Our wafer processing tool needs a compact guided pneumatic slide that moves a small tool between one back position and two outward positions.
It is fitted as one replaceable unit, and we need 250 a year.

1. Full travel is 20 mm. A second outward end lies 2 to 4 mm short of the first. The controller selects it by air, and a technician can set it in steps of 0.2 mm or finer.
2. It carries 2 kg at up to 300 mm/s, or 0.6 kg at up to 500 mm/s.
3. At 0.5 MPa it works with 170 N outward and 130 N back at the tool face. This load reverses in every cycle. Air parts are rated to 1.0 MPa.
4. It hangs under a horizontal host face from two M5 bolts, 34 mm apart across the stroke, put in from below.
5. The tool bolts up from below to a face 63 mm under the host face, with two M5 bolts 32 mm apart. With the slide back, they lie 86 mm behind the host bolts; the two pairs' centres are 1.5 mm apart sideways. The tool can be trimmed 1 mm each way along the stroke.
6. It fits in 145 x 110 x 75 mm, without tubes and harness, and weighs at most 0.75 kg.
7. Two five-port valves supply filtered, unoiled air through one pair of 4 mm and one pair of 3.2 mm tubes. The stop circuit vents both.
8. It reports slide back, slide out and which outward end is selected, at 24 V DC through one nine-way latching plug.
9. It runs in dry indoor air behind interlocked covers, with no greasing in service.
10. This is premium equipment: fit and uptime come before price.
11. The maker is a small machining and sheet-metal shop. There is no money for moulds or dies, and one fitter builds each unit without shims or matched parts.

**Design reasoning**

## What the forces ask for

At 0.5 MPa a 20 mm bore pushes 0.5 × π × 20²/4 = 157 N, less than the 170 N asked. A 25 mm bore with a 12 mm rod gives 245 N out and 189 N back. I take a bought compact cylinder of that bore, with 20 mm stroke.

The tool face lies 34.5 mm below the rod, so thrust tips the carriage with 170 × 34.5 = 5.9 N m. It also lies 61.5 mm below the middle of the mounting flange, which therefore sees 170 × 61.5 = 10.5 N m, reversing in every cycle. These two moments decide the guide and the bracket.

## Getting two outward ends from air

| Choice | Option | Result |
|---|---|---|
| Second end | Second 25 mm cylinder in line | About 57.5 − 20 + 2.6 = 40 mm longer: 172 mm against 145. Rejected |
| | Small cylinder pushing against the carriage | A 12 mm bore gives 57 N against 245 N. Rejected |
| | Small cylinder lowering a block into the carriage's path | The end plate takes the thrust. Chosen |
| Guide | Separate rail | Needs its own base between cylinder and end plate. Rejected |
| | Two posts in the cylinder's own screw holes | Guide and frame in one. Chosen |
| Plates | Steel | About 47 cm³ gains 5.2 g/cm³, taking 0.57 kg to 0.81. Rejected |
| | Aluminium, pocketed | Chosen |
| Bracket, 3 mm | Aluminium 6061 | ±126 MPa against a fatigue limit near 96. Rejected |
| | Stainless 304 | Chosen |

The small cylinder stands on an arm of the end plate, at right angles to the slide. Its 10 mm stroke lowers a 2 mm tongue between the end plate and a urethane bumper on the carriage. The slide then meets it 2.6 mm short. The bumper sits on an M5 screw, so a sixth of a turn moves that end by 0.8/6 = 0.13 mm.

The full stroke ends on the cylinder's own bumpers. The stop screw's bumper is then still 2.5 mm off a spot face in the end plate. With a spot face only 1 mm deep, the difference between the ends could grow to 3.1 mm at first touch, or 2.3 mm once plate and bumper have given; beyond that, both ends would move together. The brief goes to 4 mm, so the spot face is 3 mm deep: the 2 mm tongue + 3 − 0.3 mm of plate spring = 4.7 mm, less the bumper's squeeze. On its 50 mm², 245 N is 4.9 MPa; at an estimated 38 MPa of stiffness the 3 mm pad gives 3 × 4.9/38 = 0.4 mm, which leaves 4.3 mm. So deep a seat doesn't catch a cylinder whose stroke runs long; its stroke tolerance is to be checked against the 1.4 mm between carriage and raised tongue.

## Packing 20 mm of travel into a 35 mm gap

The posts hold the end plate 35 mm from the cylinder. The 10 mm carriage starts 1.5 mm from the cylinder and finishes 3.5 mm from the plate. The raised tongue and its running gap use 2.1 mm of that, leaving 1.4 mm. The rod screw's head enters a 12.5 mm hole in the end plate, which also lets the key through.

The posts stand 40 mm apart on one diagonal and the stop lies near the other. They cannot share the stop load as push and pull, so they bend. The lever is 39.8 mm: 245 × 39.8 = 9.8 N m, or 4.9 N m per post. At the end plate, a class 10.9 M5 screw at 7 N m clamps with about 7 kN, and the post's end stays shut to about 7 kN × 1.56 mm = 10.9 N m. The stainless screws at the cylinder end clamp less; that joint is to be tested. None of this counts the blow of landing at the short stop: its peak force must be worked out for both joints before release.

Two PTFE-lined bushes, 10 x 12 x 10, run dry on the posts. They stop the carriage turning and share the tipping load with the cylinder's lined rod bush and piston wear ring.

## Keeping side load off the small rod

The block has a 5 mm hole round a 4 mm shoulder screw, so it floats 0.5 mm each way. It runs only 0.1 mm from the end plate. The carriage therefore presses it flat on the plate before the screw touches. A key in a slot stops it turning and serves as the flag for two barrel sensors.

The small cylinder gives 57 N down and 42 N up, ample for a block of a few grams. Under carriage thrust the block would need an estimated 70 N to lift, so the host moves it only with the slide back.

## Hanging the unit from one flange

The bracket is 49 mm wide and 3 mm thick, with a section modulus of 49 × 3²/6 = 73.5 mm³. Thrust gives 10.5 N m / 73.5 mm³ = 142 MPa at the bend. With the 130 N pull, the swing is ±126 MPa. At the bolt line the holes leave 38 mm; pull plus about 2 N m from hanging weight gives 175 MPa there. 304 yields near 230 MPa and bears about ±190 MPa in reversed bending. The notch at the bolt holes isn't in these sums.

## Holding and trimming the tool

The tool plate runs back under the cylinder. The nuts of the tool's bolts sit in pockets that stop them turning, because no spanner fits above. Slots allow 1.5 mm each way, and two jack screws with lock nuts push on the bolts and back them up against thrust.

## Making 250 a year from stock

| Piece | Material | Process | What it asks of the shape |
|---|---|---|---|
| Guide posts (2) | 303 | turned, tapped, ground | round, worked from both ends |
| Carriage | 6061-T6 | milled, anodised | bush seats and rod pocket from one side |
| End plate | 6061-T6 | milled, edge holes in a jig, anodised | post seats and key slot from one side |
| Tool plate | 6061-T6 | milled, jack threads in a jig, anodised | open throat, rounded pockets |
| Stop block | 6061-T6 | milled, hard anodised | key and tongue each reachable |
| Bracket | 304 | laser cut, bent, drilled, reamed, passivated | one bend, 5 mm inside radius |
| Cable clip | 5052-H32 | laser cut, bent, tumbled | one bend |

Cylinders, bushes, bumper, switches, sensors, fittings, plug and fasteners are bought.

## Air, signals and leads

Two swivel elbows take 4 mm tube and two straight fittings take 3.2 mm. Two reed switches on the cylinder's rail report the slide; the barrel sensors report the block. All four leads stay on the fixed frame. A clip under a bracket screw takes the harness's pull, and eight of the plug's nine ways are used.

## Building it without shims

1. Press the bracket dowels into the end plate and screw on the posts.
2. Fit the small cylinder with its block, then the sensors.
3. Build the carriage with bushes, tool plate and stop screw, and slide it on.
4. Add the main cylinder and screw it from the rear.
5. Tighten the rod screw through the end plate with the carriage back. The rod's flats float in their pocket, so the rod finds its own place.
6. Add bracket, clip, elbows, switches and harness.

The stop screw and jack screws stay adjustable in service, and so do the rail switches where the host face leaves room for a screwdriver.

## Check against the brief

- **Travel and ends:** 20 mm and 0.13 mm steps met; second end 2.6 mm short at first touch as drawn, but about 1.8 mm once the block's 0.1 mm gap has closed and plate and bumper have given, so the screw must come out by at least 0.2 mm. The 4 mm end isn't shown, as the 4.3 mm rests on estimated spring and squeeze. Both are to be measured, and the spot face deepened if they take more.
- **Payload and speed:** 2.16 kg at 300 mm/s and 0.76 kg at 500 mm/s, moving parts included, each bring 0.1 J. The cylinder's bumpers take 0.18 J: met at full stroke. The short-stop bumper is to be tested.
- **Working force:** to be tested. With friction I estimate 210 to 220 N needed of 245 out, and 165 to 172 N of 189 back.
- **Reversing load:** bracket not shown until the stress at the edges of its bolt holes is worked out for the thicker sheet asked for below, and the sheet made thicker still if that is too high; guide not met, as 10 mm bushes are not expected to give the uptime asked. Guide life is to be tested with longer ones.
- **1.0 MPa rating:** met by the bought air parts.
- **Host and tool faces, trim:** met; 63 mm, 86 mm and 1.5 mm each way.
- **Room:** met; 132.4 x 96.5 x 65 mm of 145 x 110 x 75, measured over the cable clip.
- **Mass:** met by estimate; budget 0.5 kg, sum of pieces about 0.57 kg against 0.75 allowed.
- **Air supply and plug:** met. Whether the "out" switch reads at both outward ends is to be tested.
- **No greasing, no shims, no moulds or dies:** met.
- **Price:** not costed.
- **250 a year:** not shown; machining and fitting hours per unit are to be worked out.

Weak spots still open:

- A tool blocked at 0.5 MPa brings the bracket to about yield; at 1.0 MPa it bends for good. It must become thicker, by a sum for the blocked tool.
- The tool point springs an estimated 0.5 to 0.8 mm under load; the buyer must say whether the process bears that. The end plate springs about 0.3 mm at the short stop, which the stop screw trims out.
- After venting, the host must refill through a soft-start valve, or the first stroke is unthrottled. Whether the host has one is a question to the buyer.

## Bushes too short

The bushes are only 10 mm long, and the side load on the cylinder is several times what catalogues allow for long life. Carriage and bushes must grow, by a length to be worked out from the cylinder's permitted side load; 145 − 132.4 = 12.6 mm is in hand, and the posts lengthen and the tool's slots move forward by as much.

The model that follows has neither the longer guide nor the thicker bracket. It can't be released before it has both and the guide has passed the wear test.

design.py (build123d, millimetres) builds the pieces and their assembly, and ends with product, the parts list, where each made piece names the folder of its shop programs. Its other words: bodies: what moves as one, the first standing still; joins: how the copies of a body hold; joints: a tree, each at 0 in the pose drawn; stops: copies that meet at the end of a range; cables: drawn only; order: each copy with the way it comes from, and how far; show: about six seconds of the product at work; stands: false if it is held, hung or bolted down; mounted: what a wall, door or bench holds; part_of: the larger machine; in_place: wound, tied or threaded where it sits; yearly: how many are made in a year; spec: the ratings, loads, sizes and flows of such a product; drives: what moves each axis; tools: tool points with their payload. Part 1 of 2:

FILE: design.py
"""Two-cylinder pneumatic slide for a wafer processing tool.

The main cylinder drives a carriage and its tool plate along two posts. The small cylinder
lowers a stop block in front of the carriage's stop screw, which gives a second end position.
Places are measured from the main axis, at the rod face of the main body.
"""

from math import cos, pi, radians, sin, sqrt, tan
from types import SimpleNamespace as Sizes

from build123d import *


AXIS_HEIGHT = 36.5
EDGE = 0.4  # chamfer on the edges of the plates
LEAD = 0.3  # lead-in at the mouth of a hole
CORNER = 0.8  # radius on the corners of the plates

# Metric threads: pitch, tap drill, clearance hole
PITCH = {2: 0.4, 3: 0.5, 4: 0.7, 5: 0.8, 6: 1.0}
TAP_DRILL = {2: 1.6, 3: 2.5, 4: 3.3, 5: 4.2, 6: 5.0}
CLEARANCE = {3: 3.4, 4: 4.5, 5: 5.5, 6: 6.6}
WASHER = {3: (3.2, 7, 0.5), 6: (6.4, 12, 1.6)}  # ISO 7089: bore, outside, thickness
DRILL_POINT = 0.5 / tan(radians(59))  # height of a 118 degree point, in diameters

# The two compact cylinders are bought. Depths run from the rod face inward.
MAIN = Sizes(
    bore=25, stroke=20, rod=12, length=57.5, ports=(12, 51), stand_out=5, flats=(10, 4.5), thread=6, thread_depth=12,
    mouth=26, mouth_depth=3, nose=16, nose_depth=0.5,
    chamber=(10.4, 54), orifice=2, bumper_d=18, bumpers=(3, 4.5),  # inside, without its seals, bush and magnet
)
SMALL = Sizes(
    bore=12, stroke=10, rod=6, length=31, ports=(9, 26), stand_out=5.5, flats=(5, 3), thread=3, thread_depth=6.5,
    mouth=13, mouth_depth=2.3, nose=7.8, nose_depth=0.3,
    chamber=(7.7, 28.5), orifice=1.5, bumper_d=9, bumpers=(2.4, 3.4),  # inside, without its seals
)
RING = Sizes(groove=27.2, groove_w=1.3, t=1.2, width=2.8, lug=3.8)  # DIN 472, in the main cylinder's mouth
ROD_PLAY, PISTON_PLAY = 0.06, 0.14  # off each diameter
PORT, PORT_DEPTH, PORT_DRILLED = 5, 4.2, 5.4  # M5 x 0.8 air ports

# Main body
MAIN_FLATS, MAIN_CORNERS, PROFILE_R = 40, 52, 0.5
RAIL_FOOT = MAIN_FLATS / 2 / sqrt(2)  # the cut corner that carries the switch rail
RAIL_W, RAIL_TOP, RAIL_GAP, RAIL_LIP = 8.4, 21.2, 3.8, 1.5
RAIL_NUT, NUT_WAY, NUT_FLOOR = (5.5, 1.8), 5.8, 15.4  # square nuts DIN 562 M3 and their room
REAR_RECESS = (21, 1)

# Guide posts and their bushes. These keep the carriage from turning; they share a tipping load with the cylinder's lined rod bush and wear ring.
POST_PITCH, POST_D, POST_PLAY = 40, 10, 0.04
POST_AT = [(s * POST_PITCH / 2 / sqrt(2),) * 2 for s in (1, -1)]
POST_SEAT = (9, 7)  # counterbores at both ends of the main body
SPIGOT_PLAY, SHOULDER_GAP = 0.2, 0.3  # the main body finds its own place on the posts
POST_POCKET, POST_THREAD, POST_THREAD_DEPTH = 2, 5, 9
POST_SCREW_SINK, POST_SCREW_BELOW = 11.4, 0.1  # countersink for ISO 10642 M5
BUSH_D, BUSH_PRESS = 12, 0.04

# Carriage, end plate and tool plate; outlines are (y, z), the tool plate's (x, y)
PLATE_HALF, PLATE_TOP = 23.75, 26
CARRIAGE_X, CARRIAGE_T, CARRIAGE_BOTTOM, CARRIAGE_BEVEL = 9, 10, -34.5, 5
ARM_END, ARM_TOP, ARM_R = 36.5, -10, 8
ROD_POCKET = Sizes(across=10.3, long=13, r=3.2, deep=3.5)  # takes the rod's flats with a little float
LIGHTENING = Sizes(rim=4, rib=17, bottom=-24, r=5.2, deep=8)  # pocket below the rib that joins rod and bushes
UPPER_POCKET = Sizes(rim=2.5, deep=9)  # its fellow above the rib
STOP_AT, STOP_THREAD, STOP_LENGTH = (29.7, -26.5), 5, 16
BUMPER = Sizes(d=8, base=5, thread_depth=3, pad=3)  # on the stop screw's tip
BUMPER_SEAT, STOP_TIP = (9, 4.5), 4  # its room in the carriage, and how far it stands out
PAD_SEAT = (9, 3)  # spot face for its pad in the end plate, deep enough to set the ends 4 apart; the lowered tongue lies across it
END_X, END_T = 35, 7
SHELF_END, SHELF_TOP, SHELF_R = 55.5, -4.3, 3.5
END_POCKET = Sizes(rim=2.5, r=5.2, deep=6)  # two lightening pockets in the end plate's outer face
TOP_POCKET = Sizes(end=6.5, near=5, far=9.5)  # y of its end at the post, and z of its lower edge at the rim and there
FOOT_POCKET = Sizes(end=23, top=-22, crown=(-1, 9), rise=7.5, end_top=-26)  # y of its end, z of its top; it rises under the access hole and falls to its end
ACCESS_D = 12.5  # the rod screw, its washer and its key pass through the end plate
TOOL_L, TOOL_W, TOOL_T = 37.5, 47, 9
FORK_GAP, FORK_BASE, FORK_R = 20, 5.5, 6.5  # throat between the tool plate's prongs
TOOL_Z = CARRIAGE_BOTTOM + TOOL_T / 2
SLOT_FROM, SLOT_PITCH, SLOT_L, SLOT_W = 28.3, 32, 8.5, 5.5  # for the tool's M5 bolts, from below; these stand 7 at most above the pocket's floor
NUT_POCKET = Sizes(long=12.4, across=8.2, r=1.6, deep=2)  # keeps an ISO 4032 M5 nut from turning, and under the main body
JACK_THREAD, JACK_LENGTH, JACK_OUT, JACK_DROP = 4, 16, 8.7, 0.5
TOOL_SCREW, TOOL_SCREW_PITCH, TOOL_SCREW_SEAT, TOOL_THREAD_DEPTH = 4, 35, (7.4, 4.2), 9
DOWEL_D, DOWEL_L, DOWEL_PITCH, DOWEL_DEPTH, DOWEL_SLIP, DOWEL_PRESS = 3, 10, 22, 6, 0.03, 0.02

# Small body, stop block and its sensors
SMALL_AT, SMALL_FLATS, SMALL_CHAMFER, SMALL_R = (30, 42.5), 28, 3, 1.5
FLUTE_DEPTH, FLUTE_FLOOR, FLUTE_MOUTH = 2.6, 7.4, 12.4
SMALL_HOLES, SMALL_SCREW, SMALL_SCREW_SEAT, SHELF_THREAD_DEPTH = 17, 3, (7.2, 3.5), 8.5
BLOCK_X, BLOCK_Y, BLOCK_H = 25, (37.5, 53), 9.5
BLOCK_PLAY = 0.1  # behind the block and round its key
# The block floats on a shoulder screw, 0.5 each way. The carriage pushes it flat on the end plate, and the small rod takes no side load.
SHOULDER = Sizes(d=4, long=6, head=(7, 3), key=2.5, thread=5)
BLOCK_HOLE, BLOCK_SEAT_D, BLOCK_LIFT = 5, 8, 0.2
BLOCK_SEAT_DEPTH = BLOCK_H + BLOCK_LIFT - SHOULDER.long
SHOULDER_TOP = SHELF_TOP - SMALL.stand_out - WASHER[SMALL.thread][2]
BLOCK_TOP = SHOULDER_TOP - BLOCK_LIFT
TONGUE_T, TONGUE_END, KEY_W, KEY_L, KEY_H = 2, 24.5, 5, 6.5, 6
KEY_Y = BLOCK_Y[0] + KEY_W / 2
KEY_BOTTOM = BLOCK_TOP - BLOCK_H
SENSOR_D, SENSOR_L = 4, 27
SWITCH_POINT = 1.5  # the key is the sensors' flag: it half covers each this far from its end of the stroke
SENSOR_Z = (KEY_BOTTOM + KEY_H - SWITCH_POINT, KEY_BOTTOM - SMALL.stroke + SWITCH_POINT)
SENSOR_GAP, SENSOR_SLIP, SENSOR_IN = 0.3, 0.03, 2.85  # to the key; in its hole; from the end plate's inner face to its axis
SENSOR_SCREW, SENSOR_SCREW_Y, SENSOR_THREAD_DEPTH, SET_SCREW_L = 2, 47, 3, 3  # set screws, from the end plate's outer face

# Bracket
BRACKET_T, BRACKET_W, BRACKET_Y, BRACKET_R = 3, 49, -1.5, 5  # steel, as the working load bends it to and fro in every cycle
# A pointed arch is cut out of the leg between its screws. It flares under them and leaves a heel at each side.
ARCH = Sizes(w=16, apex=19, apex_r=4, shoulder=3, shoulder_r=12, knee=-3.5, flare=7.5, r=6, heel=4)
BRACKET_TOP, BRACKET_BOTTOM, FLANGE_L = 28.5, -21, 28
FLANGE_HOLES, FLANGE_HOLE_AT = 34, 17.5  # for the host machine's M5 bolts
BRACKET_SCREW, BRACKET_SCREWS = 5, 28  # thread and pitch of the leg's screws
BRACKET_DOWELS, BRACKET_DOWEL_Z = 38, -7  # pitch and height of two dowels
BRACKET_DOWEL_L, BRACKET_DOWEL_DEPTH, BRACKET_DOWEL_HOLE = 8, 5, 5.7  # pressed into the end plate
# The cable clip is an arm under the second bracket screw. A tie round its neck takes the pull of the harness.
CLIP = Sizes(t=2, r=2, foot=10, foot_to_bend=7, root=8, w=7, knee=20, slope=55, to_neck=9, neck=4.8, notch=3, tip=4)

# Rail switches, fittings and harness. At each end of the stroke the magnet lies under the lead end of one switch; both slide along the rail.
SWITCH_X, SWITCH_L, SWITCH_W, SWITCH_TOP, SWITCH_SCREW_AT = (-34.7, -25.7), 24.5, 8.2, 25.5, 11
SWITCH_SIDE, EAR_W, GROMMET, LEAD_HEIGHT = 4.4, 8.8, (5.6, 2.3), 21.8
SWITCH_WASHER, LOCK_WASHER = (3.2, 8, 0.5), (3.1, 5.6, 1)
GASKET_T, FITTING_THREAD, FITTING_BORE = 0.5, 3, 2.5
ELBOW = Sizes(hexagon=8, shoulder=6, height=11, d=9.8, barrel=14.2, ring=(10.2, 2.2), tube=4, swivel=(4, 32))
STRAIGHT = Sizes(hexagon=7, neck=1.6, shoulder=7.2, d=6.8, barrel=12.6, ring=(7.4, 2.6), tube=3.2)
RING_GAP, RING_SLEEVE, RING_BARB, TUBE_DEPTH = 0.6, 4, 0.3, 10
LEAD_D, SENSOR_LEAD_D = 3.5, 2
CORE_D, SENSOR_CORE_D = 1.1, 0.7  # two of 0.2 mm2 in a grey lead, three of 0.08 mm2 in a dark one
PLUG_W, PLUG_L, PLUG_PITCH, TOWER_W, TOWER_L = 14.4, 15.5, 4.2, 3.7, 10
PLUG_REBATE, LATCH_W, LATCH_RIB = 0.7, 4.8, (1.2, 0.4)
CONTACT_D, CONTACT_L, CONTACT_AT, LANCE, LANCE_AT = 2.2, 16, 8.5, 0.35, (3, 5.5)
SLEEVE_L, BUNDLE_D, TIE_W, TIE_T = 24, 7.5, 2.5, 1
GREY_LIE, THIN_LIE = LEAD_D / 2, -CLIP.t - SENSOR_LEAD_D / 2  # of the leads at the two sides of the clip

SLIDE_BACK = CARRIAGE_X + ROD_POCKET.deep - MAIN.stand_out
SLIDE_OUT = MAIN.stroke - SLIDE_BACK
SLIDE_SHORT = END_X - BLOCK_PLAY - TONGUE_T - STOP_TIP - CARRIAGE_T - CARRIAGE_X
KEY_SLOT = Sizes(w=KEY_W + BLOCK_PLAY, long=KEY_H + SMALL.stroke + KEY_W + 1, z=KEY_BOTTOM + (KEY_H - SMALL.stroke) / 2)
BAR, RATED_BAR, PROOF_BAR = 5, 10, 15  # working, highest and test pressure
THRUST, PULL = 170, 130  # working loads on the tool plate in newtons, 70% of the piston's force out and back


def pair(pitch, middle=0):
    return [middle - pitch / 2, middle + pitch / 2]


def drilled_depth(thread, depth):
    """Full-diameter depth of the tap drill under a blind thread."""
    return depth + 2 * PITCH[thread]


class Revolved(BasePartObject):
    """A solid of revolution about Z, from a half section of (radius, z)."""

    def __init__(self, section, mode=Mode.ADD):
        corners = [(r, 0, z) for k, (r, z) in enumerate(section) if (r, z) != section[k - 1]]
        super().__init__(Solid.revolve(Face(Wire.make_polygon(corners)), 360, Axis.Z), mode=mode)


class Drilled(Revolved):
    """A hole down from the face, with a lead-in; point: it ends in the drill's cone."""

    def __init__(self, d, depth, lead=LEAD, point=False):
        tip = depth + point * DRILL_POINT * d
        super().__init__([(0, 0), (d / 2 + lead, 0), (d / 2, -lead), (d / 2, -depth), (0, -tip)], Mode.SUBTRACT)


class Tapped(Revolved):
    """A tapped hole down from the face; drilled: depth of the tap drill under a blind thread."""

    def __init__(self, thread, depth, drilled=None):
        r, core = thread / 2, TAP_DRILL[thread] / 2
        end = [(core, -depth), (core, -drilled), (0, -drilled - 2 * core * DRILL_POINT)] if drilled else [(0, -depth)]
        super().__init__([(0, 0), (r, 0), (r, -depth), *end], Mode.SUBTRACT)


class Outline(BaseSketchObject):
    """A face through corners (x, y, radius)."""

    def __init__(self, corners, mode=Mode.ADD):
        face = Face(Wire.make_polygon([c[:2] for c in corners]))
        for x, y, r in corners:
            if r:
                face = face.fillet_2d(r, [face.vertices().sort_by_distance((x, y, 0))[0]])
        super().__init__(face if face.normal_at().Z > 0 else -face, mode=mode)


def facing(origin, way):
    """A work plane on a face, which looks the given way."""
    return Plane(origin, z_dir=way)


# ---------------------------------------------------------------- bought: cylinders
# Each has Z along its rod, z = 0 on the body's rod face, and its ports toward +X.


def rail(across, out):
    """A point of the main body's section, measured across its rail and out from the axis."""
    return (across - out) / sqrt(2), (across + out) / sqrt(2)


def main_section():
    a = MAIN_FLATS / 2
    b = MAIN_CORNERS / sqrt(2) - a
    side = [(RAIL_W / 2, RAIL_FOOT), (RAIL_W / 2, RAIL_TOP), (RAIL_GAP / 2, RAIL_TOP), (RAIL_GAP / 2, RAIL_TOP - RAIL_LIP),
            (NUT_WAY / 2, RAIL_TOP - RAIL_LIP), (NUT_WAY / 2, NUT_FLOOR)]
    square = [(-a, 0), (-a, -b), (-b, -a), (b, -a), (a, -b), (a, b), (b, a), (0, a)]
    switch_rail = [rail(u, v) for u, v in side] + [rail(-u, v) for u, v in reversed(side)]
    return [(x, y, PROFILE_R) for x, y in square] + [(x, y, 0) for x, y in switch_rail]


def small_section():
    a, b = SMALL_FLATS / 2, SMALL_FLATS / 2 - SMALL_CHAMFER
    fluted = [(a, -b), (a, -FLUTE_MOUTH / 2), (a - FLUTE_DEPTH, -FLUTE_FLOOR / 2), (a - FLUTE_DEPTH, FLUTE_FLOOR / 2), (a, FLUTE_MOUTH / 2), (a, b)]
    corners = [(a, -b), (a, b)] + [(-y, x) for x, y in fluted] + [(-x, -y) for x, y in fluted] + [(y, -x) for x, y in fluted]
    return [(x, y, SMALL_R) for x, y in corners]


def bore_section(c):
    """The mouth round the rod's bearing, the bearing and the chamber."""
    mouth, nose, r, (front, rear) = c.mouth / 2, c.nose / 2, c.rod / 2, c.chamber
    return [(0, 0), (mouth + LEAD, 0), (mouth, -LEAD), (mouth, -c.mouth_depth), (nose, -c.mouth_depth), (nose, -c.nose_depth),
            (r, -c.nose_depth), (r, -front), (c.bore / 2, -front), (c.bore / 2, -rear), (0, -rear)]


def port_planes(c, flats):
    return [facing((flats / 2, 0, -depth), (1, 0, 0)) for depth in c.ports]


def make_main_body():
    with BuildPart() as body:
        with BuildSketch():
            Outline(main_section())
        extrude(amount=-MAIN.length)
        Revolved(bore_section(MAIN), Mode.SUBTRACT)
        with BuildSketch(Plane.XY.offset(-MAIN.mouth_depth)):
            Circle(RING.groove / 2)
            Circle(MAIN.nose / 2, mode=Mode.SUBTRACT)
        extrude(amount=RING.groove_w, mode=Mode.SUBTRACT)
        with Locations(*POST_AT):
            Drilled(CLEARANCE[POST_THREAD], MAIN.length)
            Drilled(*POST_SEAT)
        with Locations(*[facing((x, y, -MAIN.length), (0, 0, -1)) for x, y in POST_AT]):
            Drilled(*POST_SEAT)
        with Locations(facing((0, 0, -MAIN.length), (0, 0, -1))):
            Drilled(*REAR_RECESS)
        with Locations(*port_planes(MAIN, MAIN_FLATS)):
            Tapped(PORT, PORT_DEPTH, PORT_DRILLED)
            Drilled(MAIN.orifice, (MAIN_FLATS - MAIN.rod) / 2, lead=0)
    return body.part


def make_small_body():
    with BuildPart() as body:
        with BuildSketch():
            Outline(small_section())
        extrude(amount=-SMALL.length)
        Revolved(bore_section(SMALL), Mode.SUBTRACT)
        with Locations(facing((0, 0, -SMALL.length), (0, 0, -1))), GridLocations(SMALL_HOLES, SMALL_HOLES, 2, 2):
            Drilled(CLEARANCE[SMALL_SCREW], SMALL.length)
            Drilled(*SMALL_SCREW_SEAT, lead=0)
        with Locations(*port_planes(SMALL, SMALL_FLATS)):
            Tapped(PORT, PORT_DEPTH, PORT_DRILLED)
            Drilled(SMALL.orifice, (SMALL_FLATS - SMALL.rod) / 2, lead=0)
    return body.part


def make_main_snap_ring():
    r = RING.groove / 2
    lug, gap = r - RING.lug / 2, MAIN.mouth / 5
    with BuildPart() as ring:
        with BuildSketch():
            Circle(r)
            Circle(r - RING.width, mode=Mode.SUBTRACT)
            with PolarLocations(lug, 1, start_angle=20):
                Circle(RING.lug / 2 - 0.05)
                Circle(RING.lug / 5, mode=Mode.SUBTRACT)
            split(bisect_by=Plane.XZ, keep=Keep.BOTTOM)
            Rectangle(r, gap, align=(Align.MIN, Align.CENTER), mode=Mode.SUBTRACT)
            mirror(about=Plane.XZ)
        extrude(amount=RING.t)
    return ring.part


def rod(c):
    """The rod with its piston and the piston's two bumpers; z = 0 on the rod's end."""
    r, bumper, piston, (across, long) = (c.rod - ROD_PLAY) / 2, c.bumper_d / 2, (c.bore - PISTON_PLAY) / 2, c.flats
    front, rear = -c.stand_out - c.stroke - c.chamber[0], -c.stand_out - c.chamber[1]
    with BuildPart() as part:
        Revolved([(0, 0), (r - EDGE, 0), (r, -EDGE), (r, front), (bumper, front), (bumper, rear), (0, rear)])
        with BuildSketch(Plane.XY.offset(rear + c.bumpers[1])):
            Circle(piston)
        extrude(amount=front - rear - sum(c.bumpers))
        Tapped(c.thread, c.thread_depth, drilled_depth(c.thread, c.thread_depth))
        with BuildSketch():
            with Locations(*[(x, 0) for x in pair(across + c.rod)]):
                Rectangle(c.rod, c.rod)
        extrude(amount=-long, mode=Mode.SUBTRACT)
    return part.part


def make_main_rod():
    return rod(MAIN)


def make_small_rod():
    return rod(SMALL)


# ---------------------------------------------------------------- posts and plates
# The two upright plates have Z along the rod, z = 0 on the face toward the main cylinder.


def post_section():
    """z = 0 on the main body's rod face. The spigot seats on the floor of its counterbore."""
    r, spigot, end, foot = (POST_D - POST_PLAY) / 2, (POST_SEAT[0] - SPIGOT_PLAY) / 2, END_X + POST_POCKET, -POST_SEAT[1]
    return [(spigot - LEAD, foot), (spigot, foot + LEAD), (spigot, SHOULDER_GAP), (r, SHOULDER_GAP), (r, end - EDGE), (r - EDGE, end)]


def make_guide_post():
    section = post_section()
    foot, end = section[0][1], section[-1][1]
    bore = TAP_DRILL[POST_THREAD] / 2  # the tap drill goes right through
    with BuildPart() as post:
        Revolved([(bore, foot), *section, (bore, end)])
        with Locations(facing((0, 0, end), (0, 0, 1)), facing((0, 0, foot), (0, 0, -1))):
            Tapped(POST_THREAD, POST_THREAD_DEPTH)
    return post.part


CARRIAGE_OUTLINE = [
    (-PLATE_HALF, CARRIAGE_BOTTOM, CORNER), (ARM_END, CARRIAGE_BOTTOM, CORNER), (ARM_END, ARM_TOP, CORNER), (PLATE_HALF, ARM_TOP, ARM_R),
    (PLATE_HALF, PLATE_TOP, CORNER), (CARRIAGE_BEVEL - PLATE_HALF, PLATE_TOP, CORNER), (-PLATE_HALF, PLATE_TOP - CARRIAGE_BEVEL, CORNER),
]
END_OUTLINE = [
    (-PLATE_HALF, -AXIS_HEIGHT, CORNER), (SHELF_END, -AXIS_HEIGHT, CORNER), (SHELF_END, SHELF_TOP, CORNER), (PLATE_HALF, SHELF_TOP, SHELF_R),
    (PLATE_HALF, PLATE_TOP, CORNER), (-PLATE_HALF, PLATE_TOP, CORNER),
]
TOOL_OUTLINE = [
    (-TOOL_L, -TOOL_W / 2, CORNER), (0, -TOOL_W / 2, CORNER), (0, TOOL_W / 2, CORNER), (-TOOL_L, TOOL_W / 2, CORNER),
    (-TOOL_L, FORK_GAP / 2, CORNER), (-FORK_BASE, FORK_GAP / 2, FORK_R), (-FORK_BASE, -FORK_GAP / 2, FORK_R), (-TOOL_L, -FORK_GAP / 2, CORNER),
]
SLOTS_AT = [(-SLOT_FROM, y) for y in pair(SLOT_PITCH)]
TOOL_SCREWS_AT = [(y, TOOL_Z) for y in pair(TOOL_SCREW_PITCH)]
DOWELS_AT = [(y, TOOL_Z) for y in pair(DOWEL_PITCH)]
BRACKET_SCREWS_AT = [(y, 0) for y in pair(BRACKET_SCREWS, BRACKET_Y)]
BRACKET_DOWELS_AT = [(y, BRACKET_DOWEL_Z) for y in pair(BRACKET_DOWELS, BRACKET_Y)]
SMALL_SCREWS_Y = pair(SMALL_HOLES, SMALL_AT[1])
SENSOR_SCREWS_AT = [(SENSOR_SCREW_Y, z) for z in SENSOR_Z]


def lightening_pocket():
    """A triangle below the carriage's diagonal rib."""
    y, z, rib = PLATE_HALF - LIGHTENING.rim, LIGHTENING.bottom, LIGHTENING.rib / sqrt(2)
    return [(*corner, LIGHTENING.r) for corner in ((y, y - rib), (z + rib, z), (y, z))]


def upper_pocket():
    """A triangle above that rib."""
    y, z, rib = UPPER_POCKET.rim - PLATE_HALF, PLATE_TOP - UPPER_POCKET.rim, LIGHTENING.rib / sqrt(2)
    return [(*corner, LIGHTENING.r) for corner in ((y, y + rib), (z - rib, z), (y, z))]


def end_pockets():
    """One above the bracket's screws, and one along the end plate's foot."""
    side, top, bottom = END_POCKET.rim - PLATE_HALF, PLATE_TOP - END_POCKET.rim, END_POCKET.rim - AXIS_HEIGHT
    t, f = TOP_POCKET, FOOT_POCKET
    (start, end), crown = f.crown, f.top + f.rise
    upper = [(side, t.near), (t.end, t.far), (t.end, top), (side, top)]
    foot = [(end, crown), (start, crown), (start - f.rise, f.top), (side, f.top), (side, bottom), (f.end, bottom), (f.end, f.end_top)]
    return [[(*corner, END_POCKET.r) for corner in pocket] for pocket in (upper, foot)]


def make_carriage():
    with BuildPart() as plate:
        with BuildSketch():
            Outline(CARRIAGE_OUTLINE)
        extrude(amount=CARRIAGE_T)
        chamfer(plate.faces().filter_by(Plane.XY).edges(), EDGE)
        with BuildSketch():
            RectangleRounded(ROD_POCKET.across, ROD_POCKET.long, ROD_POCKET.r)
        extrude(amount=ROD_POCKET.deep, mode=Mode.SUBTRACT)
        chamfer(plate.faces().sort_by(Axis.Z)[0].inner_wires()[0].edges(), LEAD)
        with BuildSketch(Plane.XY.offset(CARRIAGE_T)):
            Outline(lightening_pocket())
        extrude(amount=-LIGHTENING.deep, mode=Mode.SUBTRACT)
        with BuildSketch(Plane.XY.offset(CARRIAGE_T)):
            Outline(upper_pocket())
        extrude(amount=-UPPER_POCKET.deep, mode=Mode.SUBTRACT)
        with Locations(*[facing((y, z, 0), (0, 0, -1)) for y, z in POST_AT]):
            Drilled(BUSH_D, CARRIAGE_T)
        with Locations(*[facing((y, z, 0), (0, 0, -1)) for y, z in DOWELS_AT]):
            Drilled(DOWEL_D + DOWEL_SLIP, CARRIAGE_T)
        with Locations((0, 0, CARRIAGE_T)):
            Drilled(CLEARANCE[MAIN.thread], CARRIAGE_T)
            with Locations(*POST_AT):
                Drilled(BUSH_D, CARRIAGE_T / 2)
            with Locations(*TOOL_SCREWS_AT):
                Drilled(CLEARANCE[TOOL_SCREW], CARRIAGE_T)
                Drilled(*TOOL_SCREW_SEAT, lead=0)
            with Locations(STOP_AT):
                Tapped(STOP_THREAD, CARRIAGE_T)
                Drilled(*BUMPER_SEAT)
    return plate.part


def make_end_plate():
    with BuildPart() as plate:
        with BuildSketch():
            Outline(END_OUTLINE)
        extrude(amount=END_T)
        chamfer(plate.faces().filter_by(Plane.XY).edges(), EDGE)
        with BuildSketch():
            with Locations((KEY_Y, KEY_SLOT.z)):
                SlotOverall(KEY_SLOT.long, KEY_SLOT.w, rotation=90)
        extrude(amount=END_T, mode=Mode.SUBTRACT)
        chamfer(plate.faces().sort_by(Axis.Z)[0].inner_wires()[0].edges(), LEAD)
        with BuildSketch(Plane.XY.offset(END_T)):
            for pocket in end_pockets():
                Outline(pocket)
        extrude(amount=-END_POCKET.deep, mode=Mode.SUBTRACT)
        with Locations(*[facing((y, z, 0), (0, 0, -1)) for y, z in POST_AT]):
            Drilled(POST_D, POST_POCKET)
        with Locations(facing((0, 0, 0), (0, 0, -1))):
            Drilled(ACCESS_D, END_T)
        with Locations(facing((*STOP_AT, 0), (0, 0, -1))):
            Drilled(*PAD_SEAT, lead=0)
        with Locations((0, 0, END_T)):
            with Locations(*POST_AT):
                Drilled(CLEARANCE[POST_THREAD], END_T, lead=(POST_SCREW_SINK - CLEARANCE[POST_THREAD]) / 2)
            with Locations(*BRACKET_SCREWS_AT):
                Tapped(BRACKET_SCREW, END_T)
            with Locations(*BRACKET_DOWELS_AT):
                Drilled(DOWEL_D - DOWEL_PRESS, BRACKET_DOWEL_HOLE)
            with Locations(*SENSOR_SCREWS_AT):
                Tapped(SENSOR_SCREW, SENSOR_THREAD_DEPTH)
        with Locations(*[facing((y, SHELF_TOP, END_T / 2), (0, 1, 0)) for y in SMALL_SCREWS_Y]):
            Tapped(SMALL_SCREW, SHELF_THREAD_DEPTH, drilled_depth(SMALL_SCREW, SHELF_THREAD_DEPTH))
        with Locations(*[facing((SHELF_END, z, SENSOR_IN), (1, 0, 0)) for z in SENSOR_Z]):
            Drilled(SENSOR_D + SENSOR_SLIP, SHELF_END - KEY_Y)
    return plate.part


def make_tool_plate():
    """x = 0 on the edge that butts on the carriage, z = 0 in the middle of the thickness."""
    with BuildPart() as plate:
        with BuildSketch():
            Outline(TOOL_OUTLINE)
        extrude(amount=TOOL_T / 2, both=True)
        chamfer(plate.faces().filter_by(Plane.XY).edges(), EDGE)
        with BuildSketch():
            with Locations(*SLOTS_AT):
                SlotOverall(SLOT_L, SLOT_W)
        extrude(amount=TOOL_T, both=True, mode=Mode.SUBTRACT)
        with BuildSketch(Plane.XY.offset(TOOL_T / 2)):
            with Locations(*SLOTS_AT):
                RectangleRounded(NUT_POCKET.long, NUT_POCKET.across, NUT_POCKET.r)
        extrude(amount=-NUT_POCKET.deep, mode=Mode.SUBTRACT)
        with Locations(*[facing((-TOOL_L, y, -JACK_DROP), (-1, 0, 0)) for y in pair(SLOT_PITCH)]):
            Tapped(JACK_THREAD, TOOL_L - SLOT_FROM)
        with Locations(*[facing((0, y, 0), (1, 0, 0)) for y in pair(TOOL_SCREW_PITCH)]):
            Tapped(TOOL_SCREW, TOOL_THREAD_DEPTH, drilled_depth(TOOL_SCREW, TOOL_THREAD_DEPTH))
        with Locations(*[facing((0, y, 0), (1, 0, 0)) for y in pair(DOWEL_PITCH)]):
            Drilled(DOWEL_D - DOWEL_PRESS, DOWEL_DEPTH + 1, point=True)
    return plate.part


def block_plan():
    """Faces of the stop block, measured from the small cylinder's axis."""
    x, y = SMALL_AT
    back = END_X - BLOCK_PLAY - x
    return Sizes(front=BLOCK_X - x, back=back, tongue=back - TONGUE_T, key=back + KEY_L, tip=TONGUE_END - y,
                 near=BLOCK_Y[0] - y, far=BLOCK_Y[1] - y, key_side=BLOCK_Y[0] + KEY_W - y)


def make_stop_block():
    """z = 0 on the face toward the rod. The tongue and the key both lie at its side toward the main axis."""
    b = block_plan()
    with BuildPart() as block:
        with BuildSketch():
            Polygon((b.front, b.near), (b.tongue, b.near), (b.tongue, b.tip), (b.back, b.tip), (b.back, b.far), (b.front, b.far), align=None)
        extrude(amount=-BLOCK_H)
        with BuildSketch(Plane.YZ.offset(b.back)):
            with Locations((b.near, -BLOCK_H)):
                Rectangle(KEY_W, KEY_H, align=Align.MIN)
        extrude(amount=KEY_L)
        chamfer(block.faces().sort_by(Axis.X)[-1].edges().filter_by(Axis.Z), EDGE)
        with Locations(facing((0, 0, -BLOCK_H), (0, 0, -1))):
            Drilled(BLOCK_HOLE, BLOCK_H)
            Drilled(BLOCK_SEAT_D, BLOCK_SEAT_DEPTH)
    return block.part


def bracket_arch():
    """Corners (y, z, radius) of the cut-out in the leg, from heel to heel."""
    a, half = ARCH, ARCH.w / 2
    side = [(BRACKET_W / 2 - a.heel, BRACKET_BOTTOM, CORNER), (half + a.flare, a.knee - a.flare, a.r), (half, a.knee, a.r), (half, a.shoulder, a.shoulder_r)]
    return [*side, (0, a.apex, a.apex_r), *[(-y, z, r) for y, z, r in reversed(side)]]


def make_bracket():
    """x = 0 on the face that lies on the end plate, z = 0 at its screws."""
    under = BRACKET_TOP - BRACKET_T
    with BuildPart() as bracket:
        with BuildSketch(Plane.XZ):
            Outline([(0, BRACKET_BOTTOM, 0), (BRACKET_T, BRACKET_BOTTOM, 0), (BRACKET_T, under, BRACKET_R),
                     (FLANGE_L, under, 0), (FLANGE_L, BRACKET_TOP, 0), (0, BRACKET_TOP, BRACKET_R + BRACKET_T)])
        extrude(amount=BRACKET_W / 2, both=True)
        fillet(bracket.faces().sort_by(Axis.X)[-1].edges().filter_by(Axis.Z), CORNER)
        with BuildSketch(Plane.YZ):
            Outline([(y, z, r if z > BRACKET_BOTTOM else 0) for y, z, r in bracket_arch()])
        extrude(amount=BRACKET_T, mode=Mode.SUBTRACT)
        fillet(bracket.edges().filter_by(Axis.X).group_by(Axis.Z)[0], CORNER)
        with Locations(*[(FLANGE_HOLE_AT, y, BRACKET_TOP) for y in pair(FLANGE_HOLES)]):
            Drilled(CLEARANCE[BRACKET_SCREW], BRACKET_T, lead=0)
        with Locations(*[facing((BRACKET_T, y, 0), (1, 0, 0)) for y in pair(BRACKET_SCREWS)]):
            Drilled(CLEARANCE[BRACKET_SCREW], BRACKET_T, lead=0)
        with Locations(*[facing((0, y, BRACKET_DOWEL_Z), (-1, 0, 0)) for y in pair(BRACKET_DOWELS)]):
            Drilled(DOWEL_D + DOWEL_SLIP, BRACKET_T)
    return bracket.part


CLIP_BEND = CLIP.r + CLIP.t
CLIP_FACE = -CLIP.foot_to_bend - CLIP_BEND  # the side of the arm that the grey leads lie on
CLIP_KNEE = Pos(CLIP.knee, (CLIP.foot - CLIP.w) / 2) * Rot(0, 0, -CLIP.slope)


def clip_arm():
    """Outline of the arm, as (out from the bracket, up): level to its knee, then down along the leads, with two notches for the tie."""
    top, half, mitre = CLIP.foot / 2, CLIP.w / 2, CLIP.w / 2 * tan(radians(CLIP.slope / 2))
    near, far = pair(CLIP.notch, CLIP.to_neck)
    side = [(near, half, 0.3), (near, CLIP.neck / 2, 0.3), (far, CLIP.neck / 2, 0.3), (far, half, 0.3), (CLIP.to_neck + CLIP.tip, half, 1)]
    slope = [(mitre, -half, 2), *[(u, -v, r) for u, v, r in side], *reversed(side), (-mitre, half, CLIP.w)]
    root = [(CLIP_BEND, top, 0), (CLIP_BEND, -top, 0), (CLIP.root, -top, 2), (CLIP.root + CLIP.foot - CLIP.w, top - CLIP.w, 2)]
    return root + [(*tuple((CLIP_KNEE * Pos(u, v)).position)[:2], r) for u, v, r in slope]


def make_cable_clip():
    """x = 0 on the face that lies on the bracket; y = z = 0 at its screw."""
    half = CLIP.foot / 2
    with BuildPart() as clip:
        with BuildSketch(Plane.YZ):
            Outline([(half, -half, CORNER), (half, half, CORNER), (-CLIP.foot_to_bend, half, 0), (-CLIP.foot_to_bend, -half, 0)])
            Circle(CLEARANCE[BRACKET_SCREW] / 2, mode=Mode.SUBTRACT)
        extrude(amount=CLIP.t)
        revolve(clip.faces().sort_by(Axis.Y)[0], Axis((CLIP_BEND, -CLIP.foot_to_bend, 0), (0, 0, 1)), 90)
        with BuildSketch(Plane.XZ.offset(-CLIP_FACE)):
            Outline(clip_arm())
        extrude(amount=-CLIP.t)
    return clip.part


# ---------------------------------------------------------------- bought: bushes and bumper


def make_ring(bore, outside, high):
    with BuildPart() as ring:
        Revolved([(bore / 2, 0), (outside / 2, 0), (outside / 2, high), (bore / 2, high)])
    return ring.part


def make_guide_bush():
    r = (BUSH_D + BUSH_PRESS) / 2
    with BuildPart() as bush:
        Revolved([(0, 0), (r - LEAD, 0), (r, LEAD), (r, CARRIAGE_T - LEAD), (r - LEAD, CARRIAGE_T), (0, CARRIAGE_T)])
        with Locations(facing((0, 0, 0), (0, 0, -1)), facing((0, 0, CARRIAGE_T), (0, 0, 1))):
            Drilled(POST_D, CARRIAGE_T)
    return bush.part


def make_bumper_base():
    """z = 0 on the face that carries the pad."""
    with BuildPart() as base:
        with BuildSketch():
            Circle(BUMPER.d / 2)
        extrude(amount=-BUMPER.base)
        with Locations(facing((0, 0, -BUMPER.base), (0, 0, -1))):
            Tapped(STOP_THREAD, BUMPER.thread_depth)
    return base.part


def make_bumper_pad():
    with BuildPart() as pad:
        with BuildSketch():
            Circle(BUMPER.d / 2)
        extrude(amount=BUMPER.pad)
        fillet(pad.faces().sort_by(Axis.Z)[-1].edges(), 0.5)
    return pad.part


# ---------------------------------------------------------------- bought: fittings, switches, harness


def ring_barb(f):
    """The barb that keeps a release ring in its fitting."""
    sleeve = f.tube / 2 + 0.8
    return [(sleeve + RING_BARB, -RING_SLEEVE), (sleeve + RING_BARB, 1 - RING_SLEEVE), (sleeve, 1 - RING_SLEEVE)]


def socket_section(f, mouth):
    """Inside of a push-in fitting whose mouth is at z = mouth: the release ring's seat, then the tube's."""
    sleeve = f.tube / 2 + 0.8
    return [(r, mouth + z) for r, z in [(0, 0), (sleeve, 0), *reversed(ring_barb(f)), (f.tube / 2, -RING_SLEEVE), (f.tube / 2, -TUBE_DEPTH), (0, -TUBE_DEPTH)]]


def make_release_ring(f):
    """z = 0 at the fitting's mouth."""
    (d, high), sleeve = f.ring, f.tube / 2 + 0.8
    with BuildPart() as ring:
        Revolved([(0, -RING_SLEEVE), *ring_barb(f), (sleeve, RING_GAP), (d / 2, RING_GAP), (d / 2, RING_GAP + high), (0, RING_GAP + high)])
        fillet(ring.faces().sort_by(Axis.Z)[-1].edges(), high / 2.5)
        with Locations((0, 0, RING_GAP + high)):
            Drilled(f.tube, RING_GAP + high + RING_SLEEVE, lead=0.5)
    return ring.part


def hexagon_blank(across, z0, z1):
    """The turned shape that chamfers a hexagon's corners at both ends."""
    r, corner = across / 2, across / sqrt(3)
    return [(0, z0), (r, z0), (corner + 0.01, z0 + 0.45), (corner + 0.01, z1 - 0.45), (r, z1), (0, z1)]


def make_straight_fitting():
    f = STRAIGHT
    with BuildPart() as fitting:
        with BuildSketch():
            RegularPolygon(f.hexagon / 2, 6, major_radius=False)
        extrude(amount=f.shoulder)
        Revolved(hexagon_blank(f.hexagon, f.neck, f.shoulder), Mode.INTERSECT)
        r = f.d / 2
        Revolved([(0, -FITTING_THREAD), (PORT / 2, -FITTING_THREAD), (PORT / 2, GASKET_T), (r, GASKET_T), (r, f.barrel), (0, f.barrel)])
        Revolved(socket_section(f, f.barrel), Mode.SUBTRACT)
        Hole(FITTING_BORE / 2)
    return fitting.part


def make_elbow_stud():
    f = ELBOW
    with BuildPart() as stud:
        with BuildSketch():
            RegularPolygon(f.hexagon / 2, 6, major_radius=False)
        extrude(amount=f.shoulder)
        Revolved(hexagon_blank(f.hexagon, GASKET_T, f.shoulder), Mode.INTERSECT)
        Revolved([(0, -FITTING_THREAD), (PORT / 2, -FITTING_THREAD), (PORT / 2, f.shoulder + 2), (0, f.shoulder + 2)])
        Hole(FITTING_BORE / 2)
    return stud.part


def make_elbow_body():
    """Z along the tube, from the stud's axis; the stud comes from -X."""
    f = ELBOW
    heel, branch = f.d / 2 - 0.6, f.height - f.shoulder
    with BuildPart() as elbow:
        Revolved([(0, -heel), (heel, -heel), (heel, 1), (f.d / 2, 6), (f.d / 2, f.barrel), (0, f.barrel)])
        fillet(elbow.faces().sort_by(Axis.Z)[0].edges(), heel - 0.8)
        with BuildSketch(Plane.YZ):
            Circle(f.hexagon / 2 - 0.3)
        extrude(amount=-branch)
        Revolved(socket_section(f, f.barrel), Mode.SUBTRACT)
        Revolved([(0, -1.5), (1.5, -1.5), (1.5, f.barrel), (0, f.barrel)], Mode.SUBTRACT)
        with Locations(facing((-branch, 0, 0), (-1, 0, 0))):
            Drilled(PORT, 2, lead=0)
            Drilled(FITTING_BORE, branch, lead=0)
    return elbow.part


def make_rail_switch():
    """Its screw on Z, heights as from the main axis; the case lies toward +Y, and the lead leaves toward -X."""
    middle = (SWITCH_L / 2 - SWITCH_SCREW_AT, SWITCH_SIDE + SWITCH_W / 2)
    with BuildPart() as switch:
        with BuildSketch(Plane.XY.offset(RAIL_FOOT)):
            with Locations(middle):
                RectangleRounded(SWITCH_L, SWITCH_W, 0.5)
        extrude(amount=SWITCH_TOP - RAIL_FOOT)
        chamfer(switch.faces().sort_by(Axis.Z)[-1].edges(), LEAD)
        with BuildSketch(Plane.XY.offset(RAIL_TOP)):
            RectangleRounded(EAR_W, RAIL_W, 1.5)
            Rectangle(EAR_W, SWITCH_SIDE + 1, align=(Align.CENTER, Align.MIN))
            Circle(CLEARANCE[3] / 2, mode=Mode.SUBTRACT)
        extrude(amount=SWITCH_TOP - RAIL_TOP)
        with BuildSketch(Plane.YZ.offset(-SWITCH_SCREW_AT)):
            with Locations((middle[1], LEAD_HEIGHT)):
                Circle(GROMMET[0] / 2)
        extrude(amount=-GROMMET[1])
        with BuildSketch(Plane.XZ.offset(-SWITCH_SIDE - SWITCH_W)):  # recess for the rating plate
            with Locations((middle[0], RAIL_FOOT + 4.6)):
                RectangleRounded(16, 6, 1.2)
        extrude(amount=0.3, mode=Mode.SUBTRACT)
        with Locations((middle[0], middle[1], SWITCH_TOP)):  # lamp window
            Drilled(2, 0.3, lead=0)
    return switch.part


def make_barrel_sensor():
    """Sensing face at z = 0."""
    with BuildPart() as sensor:
        Revolved([(0, 0), (SENSOR_D / 2 - 0.2, 0), (SENSOR_D / 2, 0.2), (SENSOR_D / 2, SENSOR_L - 2), (SENSOR_D / 2 - 0.3, SENSOR_L - 2), (SENSOR_D / 2 - 0.5, SENSOR_L), (0, SENSOR_L)])
    return sensor.part


WAYS = [(PLUG_PITCH * i, PLUG_PITCH * j) for j in (1, 0, -1) for i in (-1, 0, 1)]
USED_WAYS = WAYS[:4] + WAYS[5:]


def make_plug():
    """Z the way it is plugged in, from its wire face; the latch lies toward +Y."""
    top = PLUG_W / 2
    with BuildPart() as plug:
        with BuildSketch():
            Rectangle(PLUG_W, PLUG_W)
            with GridLocations(PLUG_W, PLUG_W, 2, 2):
                Rectangle(2 * PLUG_REBATE, 2 * PLUG_REBATE, mode=Mode.SUBTRACT)
        extrude(amount=PLUG_L)
        with BuildSketch(Plane.XY.offset(PLUG_L)):
            with Locations(*WAYS[::2]):
                RectangleRounded(TOWER_W, TOWER_W, 0.3)
            with Locations(*WAYS[1::2]):  # keyed towers
                Outline([(x * TOWER_W / 2, y * TOWER_W / 2, r) for x, y, r in ((-1, -1, 1.4), (1, -1, 1.4), (1, 1, 0.3), (-1, 1, 0.3))])
        extrude(amount=TOWER_L)
        with BuildSketch(Plane.YZ):  # thumb pad, hinge web, and hook with its lead-in
            Polygon(*[(top + y, z) for y, z in ((2.4, 5), (3.8, 5), (3.4, 13), (2.8, 20), (2.2, 21.5), (0.6, 19.5), (0.6, 18.5), (1.8, 18.5), (1.8, 14), (0, 14), (0, 12.5), (2, 12.5))], align=None)
        extrude(amount=LATCH_W / 2, both=True)
        with BuildSketch(Plane.YZ):  # rib along the latch
            Polygon(*[(top + y, z) for y, z in ((3, 5), (3.8 + LATCH_RIB[1], 5), (3.4 + LATCH_RIB[1], 14), (2.8, 20), (2.4, 18))], align=None)
        extrude(amount=LATCH_RIB[0] / 2, both=True)
        with Locations(*[facing((x, y, 0), (0, 0, -1)) for x, y in WAYS]):
            Drilled(CONTACT_D + 0.06, CONTACT_AT + CONTACT_L)
            Drilled(CONTACT_D - 0.6, PLUG_L + TOWER_L, lead=0)
            with Locations((0, 0, -CONTACT_AT - LANCE_AT[0])):
                Drilled(CONTACT_D + 2 * LANCE + 0.1, LANCE_AT[1] - LANCE_AT[0], lead=0)
    return plug.part


def make_contact():
    """A rolled socket, crimp end at z = 0; its lance latches behind a shoulder of the plug."""
    r, (heel, toe) = CONTACT_D / 2, LANCE_AT
    with BuildPart() as contact:
        Revolved([(CORE_D / 2, 0), (r, 0), (r, heel), (r + LANCE, heel), (r, toe), (r, CONTACT_L), (r - 0.3, CONTACT_L), (r - 0.3, heel), (CORE_D / 2, heel)])
    return contact.part


def make_sleeve():
    """Shrunk over the cores, from the plug's wire face at z = 0 back to the bundle."""
    wide, narrow = PLUG_W / 2 - 0.2, BUNDLE_D / 2 + 0.2
    inside = [(wide - 0.4, 0), (wide - 0.4, -3), (narrow, 6 - SLEEVE_L), (narrow, -SLEEVE_L)]
    with BuildPart() as sleeve:
        Revolved(inside + [(r + 0.4, z) for r, z in reversed(inside)])
    return sleeve.part


def tie_round(loop):
    """A tie drawn tight round the loop, with its head toward +X."""
    with BuildSketch() as strap:
        add(loop)
        offset(amount=TIE_T)
    with BuildPart() as tie:
        with Locations((loop.bounding_box().max.X + 2, 0, 0)):
            Box(4, 4.6, 4.6)
        fillet(tie.edges(), 0.6)
        extrude(strap.sketch, TIE_W / 2, both=True)
        extrude(loop, TIE_W, both=True, mode=Mode.SUBTRACT)
    return tie.part


def make_cable_tie():
    return tie_round(Circle(BUNDLE_D / 2))


def make_lead_tie():
    return tie_round(SlotOverall(2 * SENSOR_LEAD_D, SENSOR_LEAD_D, rotation=90))


def make_anchor_tie():
    """x = 0 on the clip's neck, which lies between the two grey leads and the two thin ones."""
    with BuildSketch() as loop:
        for x, d in ((GREY_LIE, LEAD_D), (THIN_LIE, SENSOR_LEAD_D)):
            with Locations((x, 0)):
                SlotOverall(2 * d, d, rotation=90)
        make_hull()
    return tie_round(loop.sketch)


# ---------------------------------------------------------------- bought: fasteners


def make_cap_screw(d, length):
    head, key = {3: (5.5, 2.5), 4: (7, 3), 5: (8.5, 4), 6: (10, 5)}[d]
    with BuildPart() as screw:
        Revolved([(0, d), (head / 2 - d / 12, d), (head / 2, 0.9 * d), (head / 2, 0), *shank(d, length)])
        with BuildSketch(Plane.XY.offset(d)):
            RegularPolygon(key / 2, 6, major_radius=False)
        extrude(amount=-0.55 * d, mode=Mode.SUBTRACT)
    return screw.part


def shank(d, length, top=0):
    return [(d / 2, top), (d / 2, 0.12 * d - length), (0.38 * d, -length), (0, -length)]


def make_shoulder_screw():
    """z = 0 on the shoulder."""
    (head, high), r, top = SHOULDER.head, SHOULDER.d / 2, SHOULDER.long + SHOULDER.head[1]
    with BuildPart() as screw:
        Revolved([(0, top), (head / 2 - LEAD, top), (head / 2, top - LEAD), (head / 2, SHOULDER.long), (r, SHOULDER.long), (r, 0), *shank(SMALL.thread, SHOULDER.thread)])
        with BuildSketch(Plane.XY.offset(top)):
            RegularPolygon(SHOULDER.key / 2, 6, major_radius=False)
        extrude(amount=-0.6 * high, mode=Mode.SUBTRACT)
    return screw.part


def make_countersunk_screw(d, length):
    with BuildPart() as screw:
        Revolved([(0, 0), (1.12 * d, 0), *shank(d, length, -0.62 * d)])
        with BuildSketch():
            RegularPolygon(0.3 * d, 6, major_radius=False)
        extrude(amount=-0.44 * d, mode=Mode.SUBTRACT)
    return screw.part


def make_set_screw(d, length):
    with BuildPart() as screw:
        Revolved([(0, 0), *shank(d, length)])
        with BuildSketch():
            RegularPolygon(d / 4, 6, major_radius=False)
        extrude(amount=-0.39 * length, mode=Mode.SUBTRACT)
    return screw.part


def make_pan_screw(d, length):
    head, high = 5.6, 2.4
    with BuildPart() as screw:
        Revolved([(0, high), (head / 2, high), (head / 2, 0), *shank(d, length)])
        fillet(screw.faces().sort_by(Axis.Z)[-1].edges(), 1.3)
        with BuildSketch(Plane.XY.offset(high)):
            Rectangle(d, 0.7)
            Rectangle(0.7, d)
        extrude(amount=-1.4, mode=Mode.SUBTRACT)
    return screw.part


def make_nut(d, across, high):
    with BuildPart() as nut:
        with BuildSketch():
            RegularPolygon(across / 2, 6, major_radius=False)
        extrude(amount=high)
        Revolved(hexagon_blank(across, 0, high), Mode.INTERSECT)
        Hole(d / 2)
    return nut.part


def make_lock_washer():
    """Split, and pressed flat."""
    bore, outside, high = LOCK_WASHER
    with BuildPart() as washer:
        with BuildSketch():
            Circle(outside / 2)
            Circle(bore / 2, mode=Mode.SUBTRACT)
            Rectangle(outside, 0.4, align=(Align.MIN, Align.CENTER), mode=Mode.SUBTRACT)
        extrude(amount=high)
    return washer.part


def make_rail_nut():
    with BuildPart() as nut:
        with BuildSketch():
            Rectangle(RAIL_NUT[0], RAIL_NUT[0])
            Circle(3 / 2, mode=Mode.SUBTRACT)
        extrude(amount=RAIL_NUT[1])
    return nut.part


def make_dowel(length):
    r = DOWEL_D / 2
    with BuildPart() as dowel:
        Revolved([(0, 0), (r - LEAD, 0), (r, LEAD), (r, length - LEAD), (r - LEAD, length), (0, length)])
    return dowel.part


# ---------------------------------------------------------------- places

AXIS = Pos(0, 0, AXIS_HEIGHT)
FLIP = Rot(180, 0, 0)


def along(x, y=0, z=0):
    """A place with its Z along the main rod."""
    return AXIS * Pos(x, y, z) * Plane.YZ.location


def at(x, y, z):
    return [x, y, z + AXIS_HEIGHT]


def point(place, x=0, y=0, z=0):
    return list((place * Pos(x, y, z)).position)


def way(place, x=0, y=0, z=0):
    return list((place * Pos(x, y, z)).position - place.position)


MAIN_PLACE = along(0)
SMALL_PLACE = AXIS * Pos(*SMALL_AT, SHELF_TOP) * FLIP
MAIN_PORTS = [MAIN_PLACE * Pos(MAIN_FLATS / 2, 0, -depth) * Rot(0, 90, 0) for depth in MAIN.ports]
SMALL_PORTS = [SMALL_PLACE * Pos(SMALL_FLATS / 2, 0, -depth) * Rot(0, 90, 0) for depth in SMALL.ports]
ELBOWS = [AXIS * Pos(-depth, MAIN_FLATS / 2 + ELBOW.height, 0) * Rot(0, swivel, 0) * Rot(0, 0, 90) for depth, swivel in zip(MAIN.ports, ELBOW.swivel)]
SWITCHES = [AXIS * Pos(x, 0, 0) * Rot(45, 0, 0) * Rot(0, 0, turn) for x, turn in zip(SWITCH_X, (0, 180))]
SENSOR_X = END_X + SENSOR_IN
SENSORS = [AXIS * Pos(SENSOR_X, KEY_Y + KEY_W / 2 + SENSOR_GAP, z) * Rot(-90, 0, 0) for z in SENSOR_Z]
TOOL_END = CARRIAGE_X - TOOL_L
CARRIAGE_FRONT = CARRIAGE_X + CARRIAGE_T
BRACKET_X = END_X + END_T
PAD_X = CARRIAGE_FRONT + STOP_TIP - BUMPER.pad
CLIP_PLACE = AXIS * Pos(BRACKET_X + BRACKET_T, *BRACKET_SCREWS_AT[1])
ANCHOR_TIE = CLIP_PLACE * Plane.XZ.offset(-CLIP_FACE).location * CLIP_KNEE * Plane((CLIP.to_neck, 0, 0), x_dir=(0, 0, 1), z_dir=(1, 0, 0)).location

LEAD_TIE = Plane(at(67, 9.5, 2.5), x_dir=(-0.4, -0.6, 0.8), z_dir=(0, -0.8, -0.6)).location

# The harness: stations of the bundle (place, heading) from behind the clip to the sleeve; ties are at two of them.
PLUG = Plane((162, 80, PLUG_W / 2), x_dir=(-1, 0, 0), z_dir=(0, 1, 0)).location
BUNDLE = [(at(83, -6, -22.5), (0.6, -0.6, -0.6)), (at(96, -17, -30), (0.9, -0.45, -0.2)), (at(118, -16, -30.5), (1, 0.3, 0)),
          (at(146, 2, -30.5), (0.7, 0.7, 0)), (at(160, 30, -30), (0.2, 1, 0.02)), (point(PLUG, z=-SLEEVE_L - 2.5), (0, 1, 0))]
STATIONS = [Plane(place, x_dir=Vector(heading).cross(Vector(0, 0, 1)), z_dir=heading).location for place, heading in BUNDLE]
TIES = [STATIONS[k] * Rot(0, 0, -90) for k in (3, 5)]


def lead(d, finish, start, run, lie):
    """A lead from its sensor, through the points of its own run, then along the bundle at its lie there."""
    bundle = [["frame", point(station, *lie), way(station, z=1)] for station in STATIONS]
    end = ["frame", point(STATIONS[-1], *lie, 8), way(PLUG, z=1)]
    return {"d": d, "finish": finish, "through": [["frame", *start], *[["frame", at(*p), list(heading)] for p, heading in run], *bundle, end]}


def core(d, lie, pin):
    """One core, from the end of its lead's jacket to its contact."""
    ahead = way(PLUG, z=1)
    return {"d": d, "finish": "black plastic", "through": [["frame", point(STATIONS[-1], *lie, 8), ahead], ["frame", point(PLUG, *pin, -1), ahead], ["frame", point(PLUG, *pin, CONTACT_AT), ahead]]}


def switch_exit(place):
    return point(place, -SWITCH_SCREW_AT - GROMMET[1], SWITCH_SIDE + SWITCH_W / 2, LEAD_HEIGHT), way(place, -1, -0.2, 0.2)


def sensor_exit(place):
    return point(place, z=SENSOR_L), way(place, x=0.3, z=1)


def loop(start, toward, d):
    """Where a lead turns back from its sensor, on a radius a little over three diameters."""
    place, heading = Vector(start[0]) - AXIS.position, Vector(start[1]).normalized()
    side = (Vector(toward) - heading * heading.dot(Vector(toward))).normalized()
    turns = [radians(angle) for angle in (45, 90, 130)]
    return [(place + (heading * sin(a) + side * (1 - cos(a))) * 3.3 * d, heading * cos(a) + side * sin(a)) for a in turns]


def passing(tie, x, y, z=0):
    """Where a lead passes through a tie."""
    return Vector(point(tie, x, y, z)) - AXIS.position, way(tie, z=1)


def thin_end(side):
    """A thin lead's way through its own tie and along the back of the clip."""
    y = side * SENSOR_LEAD_D / 2
    return [passing(LEAD_TIE, 0, y), passing(ANCHOR_TIE, THIN_LIE, y), passing(ANCHOR_TIE, THIN_LIE, y, CLIP.tip)]


# Runs of the four leads to the clip, as (place, heading). The grey ones keep over 2 from the carriage, and all leave a way 10 across under each bolt of the flange.
FRONT_RUN = [((-2, -26, 13.5), (1, -0.9, 0.5)), ((14, -30.5, 19), (1, 0, 0.35)), ((29.5, -31.5, 24.5), (1, -0.1, 0.3)), ((45.5, -30, 24), (1, 0.5, -0.5)),
             ((52, -21, 18.5), (0.15, 1, -0.35)), ((55.5, -8.5, 13.5), (0.6, 1, -0.65)), ((64.5, -1.5, 4), (0.85, 0.3, -1)), passing(ANCHOR_TIE, GREY_LIE, -LEAD_D / 2)]
REAR_RUN = [*loop(switch_exit(SWITCHES[0]), (0.2, -0.75, -0.68), LEAD_D), ((-39.5, -29, 5), (1, -0.15, -0.1)), ((-15, -30, 6.5), (1, 0, 0.15)), ((23.5, -30.5, 17), (1, -0.1, 0.35)),
            ((45, -29, 18.5), (1, 0.55, -0.4)), ((52, -19, 13), (0.25, 1, -0.5)), ((55.5, -10, 8), (0.55, 1, -0.6)), ((62.5, -2.5, 1), (0.9, 0.55, -1)), passing(ANCHOR_TIE, GREY_LIE, LEAD_D / 2)]
UPPER_RUN = [*loop(sensor_exit(SENSORS[0]), (1, 0, 0.03), SENSOR_LEAD_D), ((58, 60, -12.5), (0.8, -1, 0.45)), ((66.5, 41.5, 0), (0.1, -1, 0.6)), ((67.5, 25, 6), (0, -1, 0.1)), *thin_end(-1)]
LOWER_RUN = [*loop(sensor_exit(SENSORS[1]), (1, 0, 0.3), SENSOR_LEAD_D), ((55, 60, -20.5), (0.45, -1, 0.55)), ((62.5, 42.5, -5), (0.2, -1, 0.95)), ((65, 25.5, 5), (0.15, -1, 0.2)), *thin_end(1)]
LIES = [(0.4, -1.9), (0.9, 1.7), (-2.5, -1.1), (-2.1, 1.2)]  # of the four leads in the bundle

if __name__ == "__main__":
    post, dowel, bracket_dowel, bush = make_guide_post(), make_dowel(DOWEL_L), make_dowel(BRACKET_DOWEL_L), make_guide_bush()
    m5x50, m4x12, m3x35 = make_cap_screw(5, 50), make_cap_screw(4, 12), make_cap_screw(3, 35)
    sunk_screw, jack_screw, set_screw, pan_screw = make_countersunk_screw(5, 12), make_set_screw(JACK_THREAD, JACK_LENGTH), make_set_screw(SENSOR_SCREW, SET_SCREW_L), make_pan_screw(3, 10)
    jack_nut, rail_nut, port_gasket = make_nut(JACK_THREAD, 7, 3.2), make_rail_nut(), make_ring(PORT, 7, GASKET_T)
    switch_washer, lock_washer = make_ring(*SWITCH_WASHER), make_lock_washer()
    stud, elbow, elbow_ring = make_elbow_stud(), make_elbow_body(), make_release_ring(ELBOW)
    straight, straight_ring = make_straight_fitting(), make_release_ring(STRAIGHT)
    switch, sensor, tie, contact = make_rail_switch(), make_barrel_sensor(), make_cable_tie(), make_contact()

    assembly = Compound(children=[
        MAIN_PLACE * make_main_body(),  # Main body-1
        MAIN_PLACE * Pos(0, 0, -MAIN.mouth_depth) * Rot(0, 0, -45) * make_main_snap_ring(),  # Main snap ring-1
        MAIN_PLACE * Pos(0, 0, MAIN.stand_out + SLIDE_BACK) * make_main_rod(),  # Main rod-1
        *[along(0, y, z) * post for y, z in POST_AT],  # Guide post
        *[along(POST_SEAT[1] - MAIN.length, y, z) * FLIP * m5x50 for y, z in POST_AT],  # Body screw
        along(CARRIAGE_X) * make_carriage(),  # Carriage-1
        *[along(CARRIAGE_X, y, z) * bush for y, z in POST_AT],  # Guide bush
        along(CARRIAGE_FRONT) * make_ring(*WASHER[6]),  # Rod washer-1
        along(CARRIAGE_FRONT + WASHER[6][2]) * make_cap_screw(MAIN.thread, 16),  # Main rod screw-1
        along(PAD_X - BUMPER.base + BUMPER.thread_depth - STOP_LENGTH, *STOP_AT) * FLIP * make_cap_screw(STOP_THREAD, STOP_LENGTH),  # Stop screw-1
        along(CARRIAGE_X, *STOP_AT) * FLIP * make_nut(STOP_THREAD, 8, 2.7),  # Stop nut-1
        along(PAD_X, *STOP_AT) * make_bumper_base(),  # Bumper base-1
        along(PAD_X, *STOP_AT) * make_bumper_pad(),  # Bumper pad-1
        AXIS * Pos(CARRIAGE_X, 0, TOOL_Z) * make_tool_plate(),  # Tool plate-1
        *[along(CARRIAGE_X - DOWEL_DEPTH, y, z) * dowel for y, z in DOWELS_AT],  # Dowel
        *[along(CARRIAGE_FRONT - TOOL_SCREW_SEAT[1], y, z) * m4x12 for y, z in TOOL_SCREWS_AT],  # Tool plate screw
        *[along(TOOL_END - JACK_OUT, y, TOOL_Z - JACK_DROP) * FLIP * jack_screw for y in pair(SLOT_PITCH)],  # Jack screw
        *[along(TOOL_END, y, TOOL_Z - JACK_DROP) * FLIP * jack_nut for y in pair(SLOT_PITCH)],  # Jack nut
        along(END_X) * make_end_plate(),  # End plate-1
        *[along(BRACKET_X - POST_SCREW_BELOW, y, z) * sunk_screw for y, z in POST_AT],  # Post screw
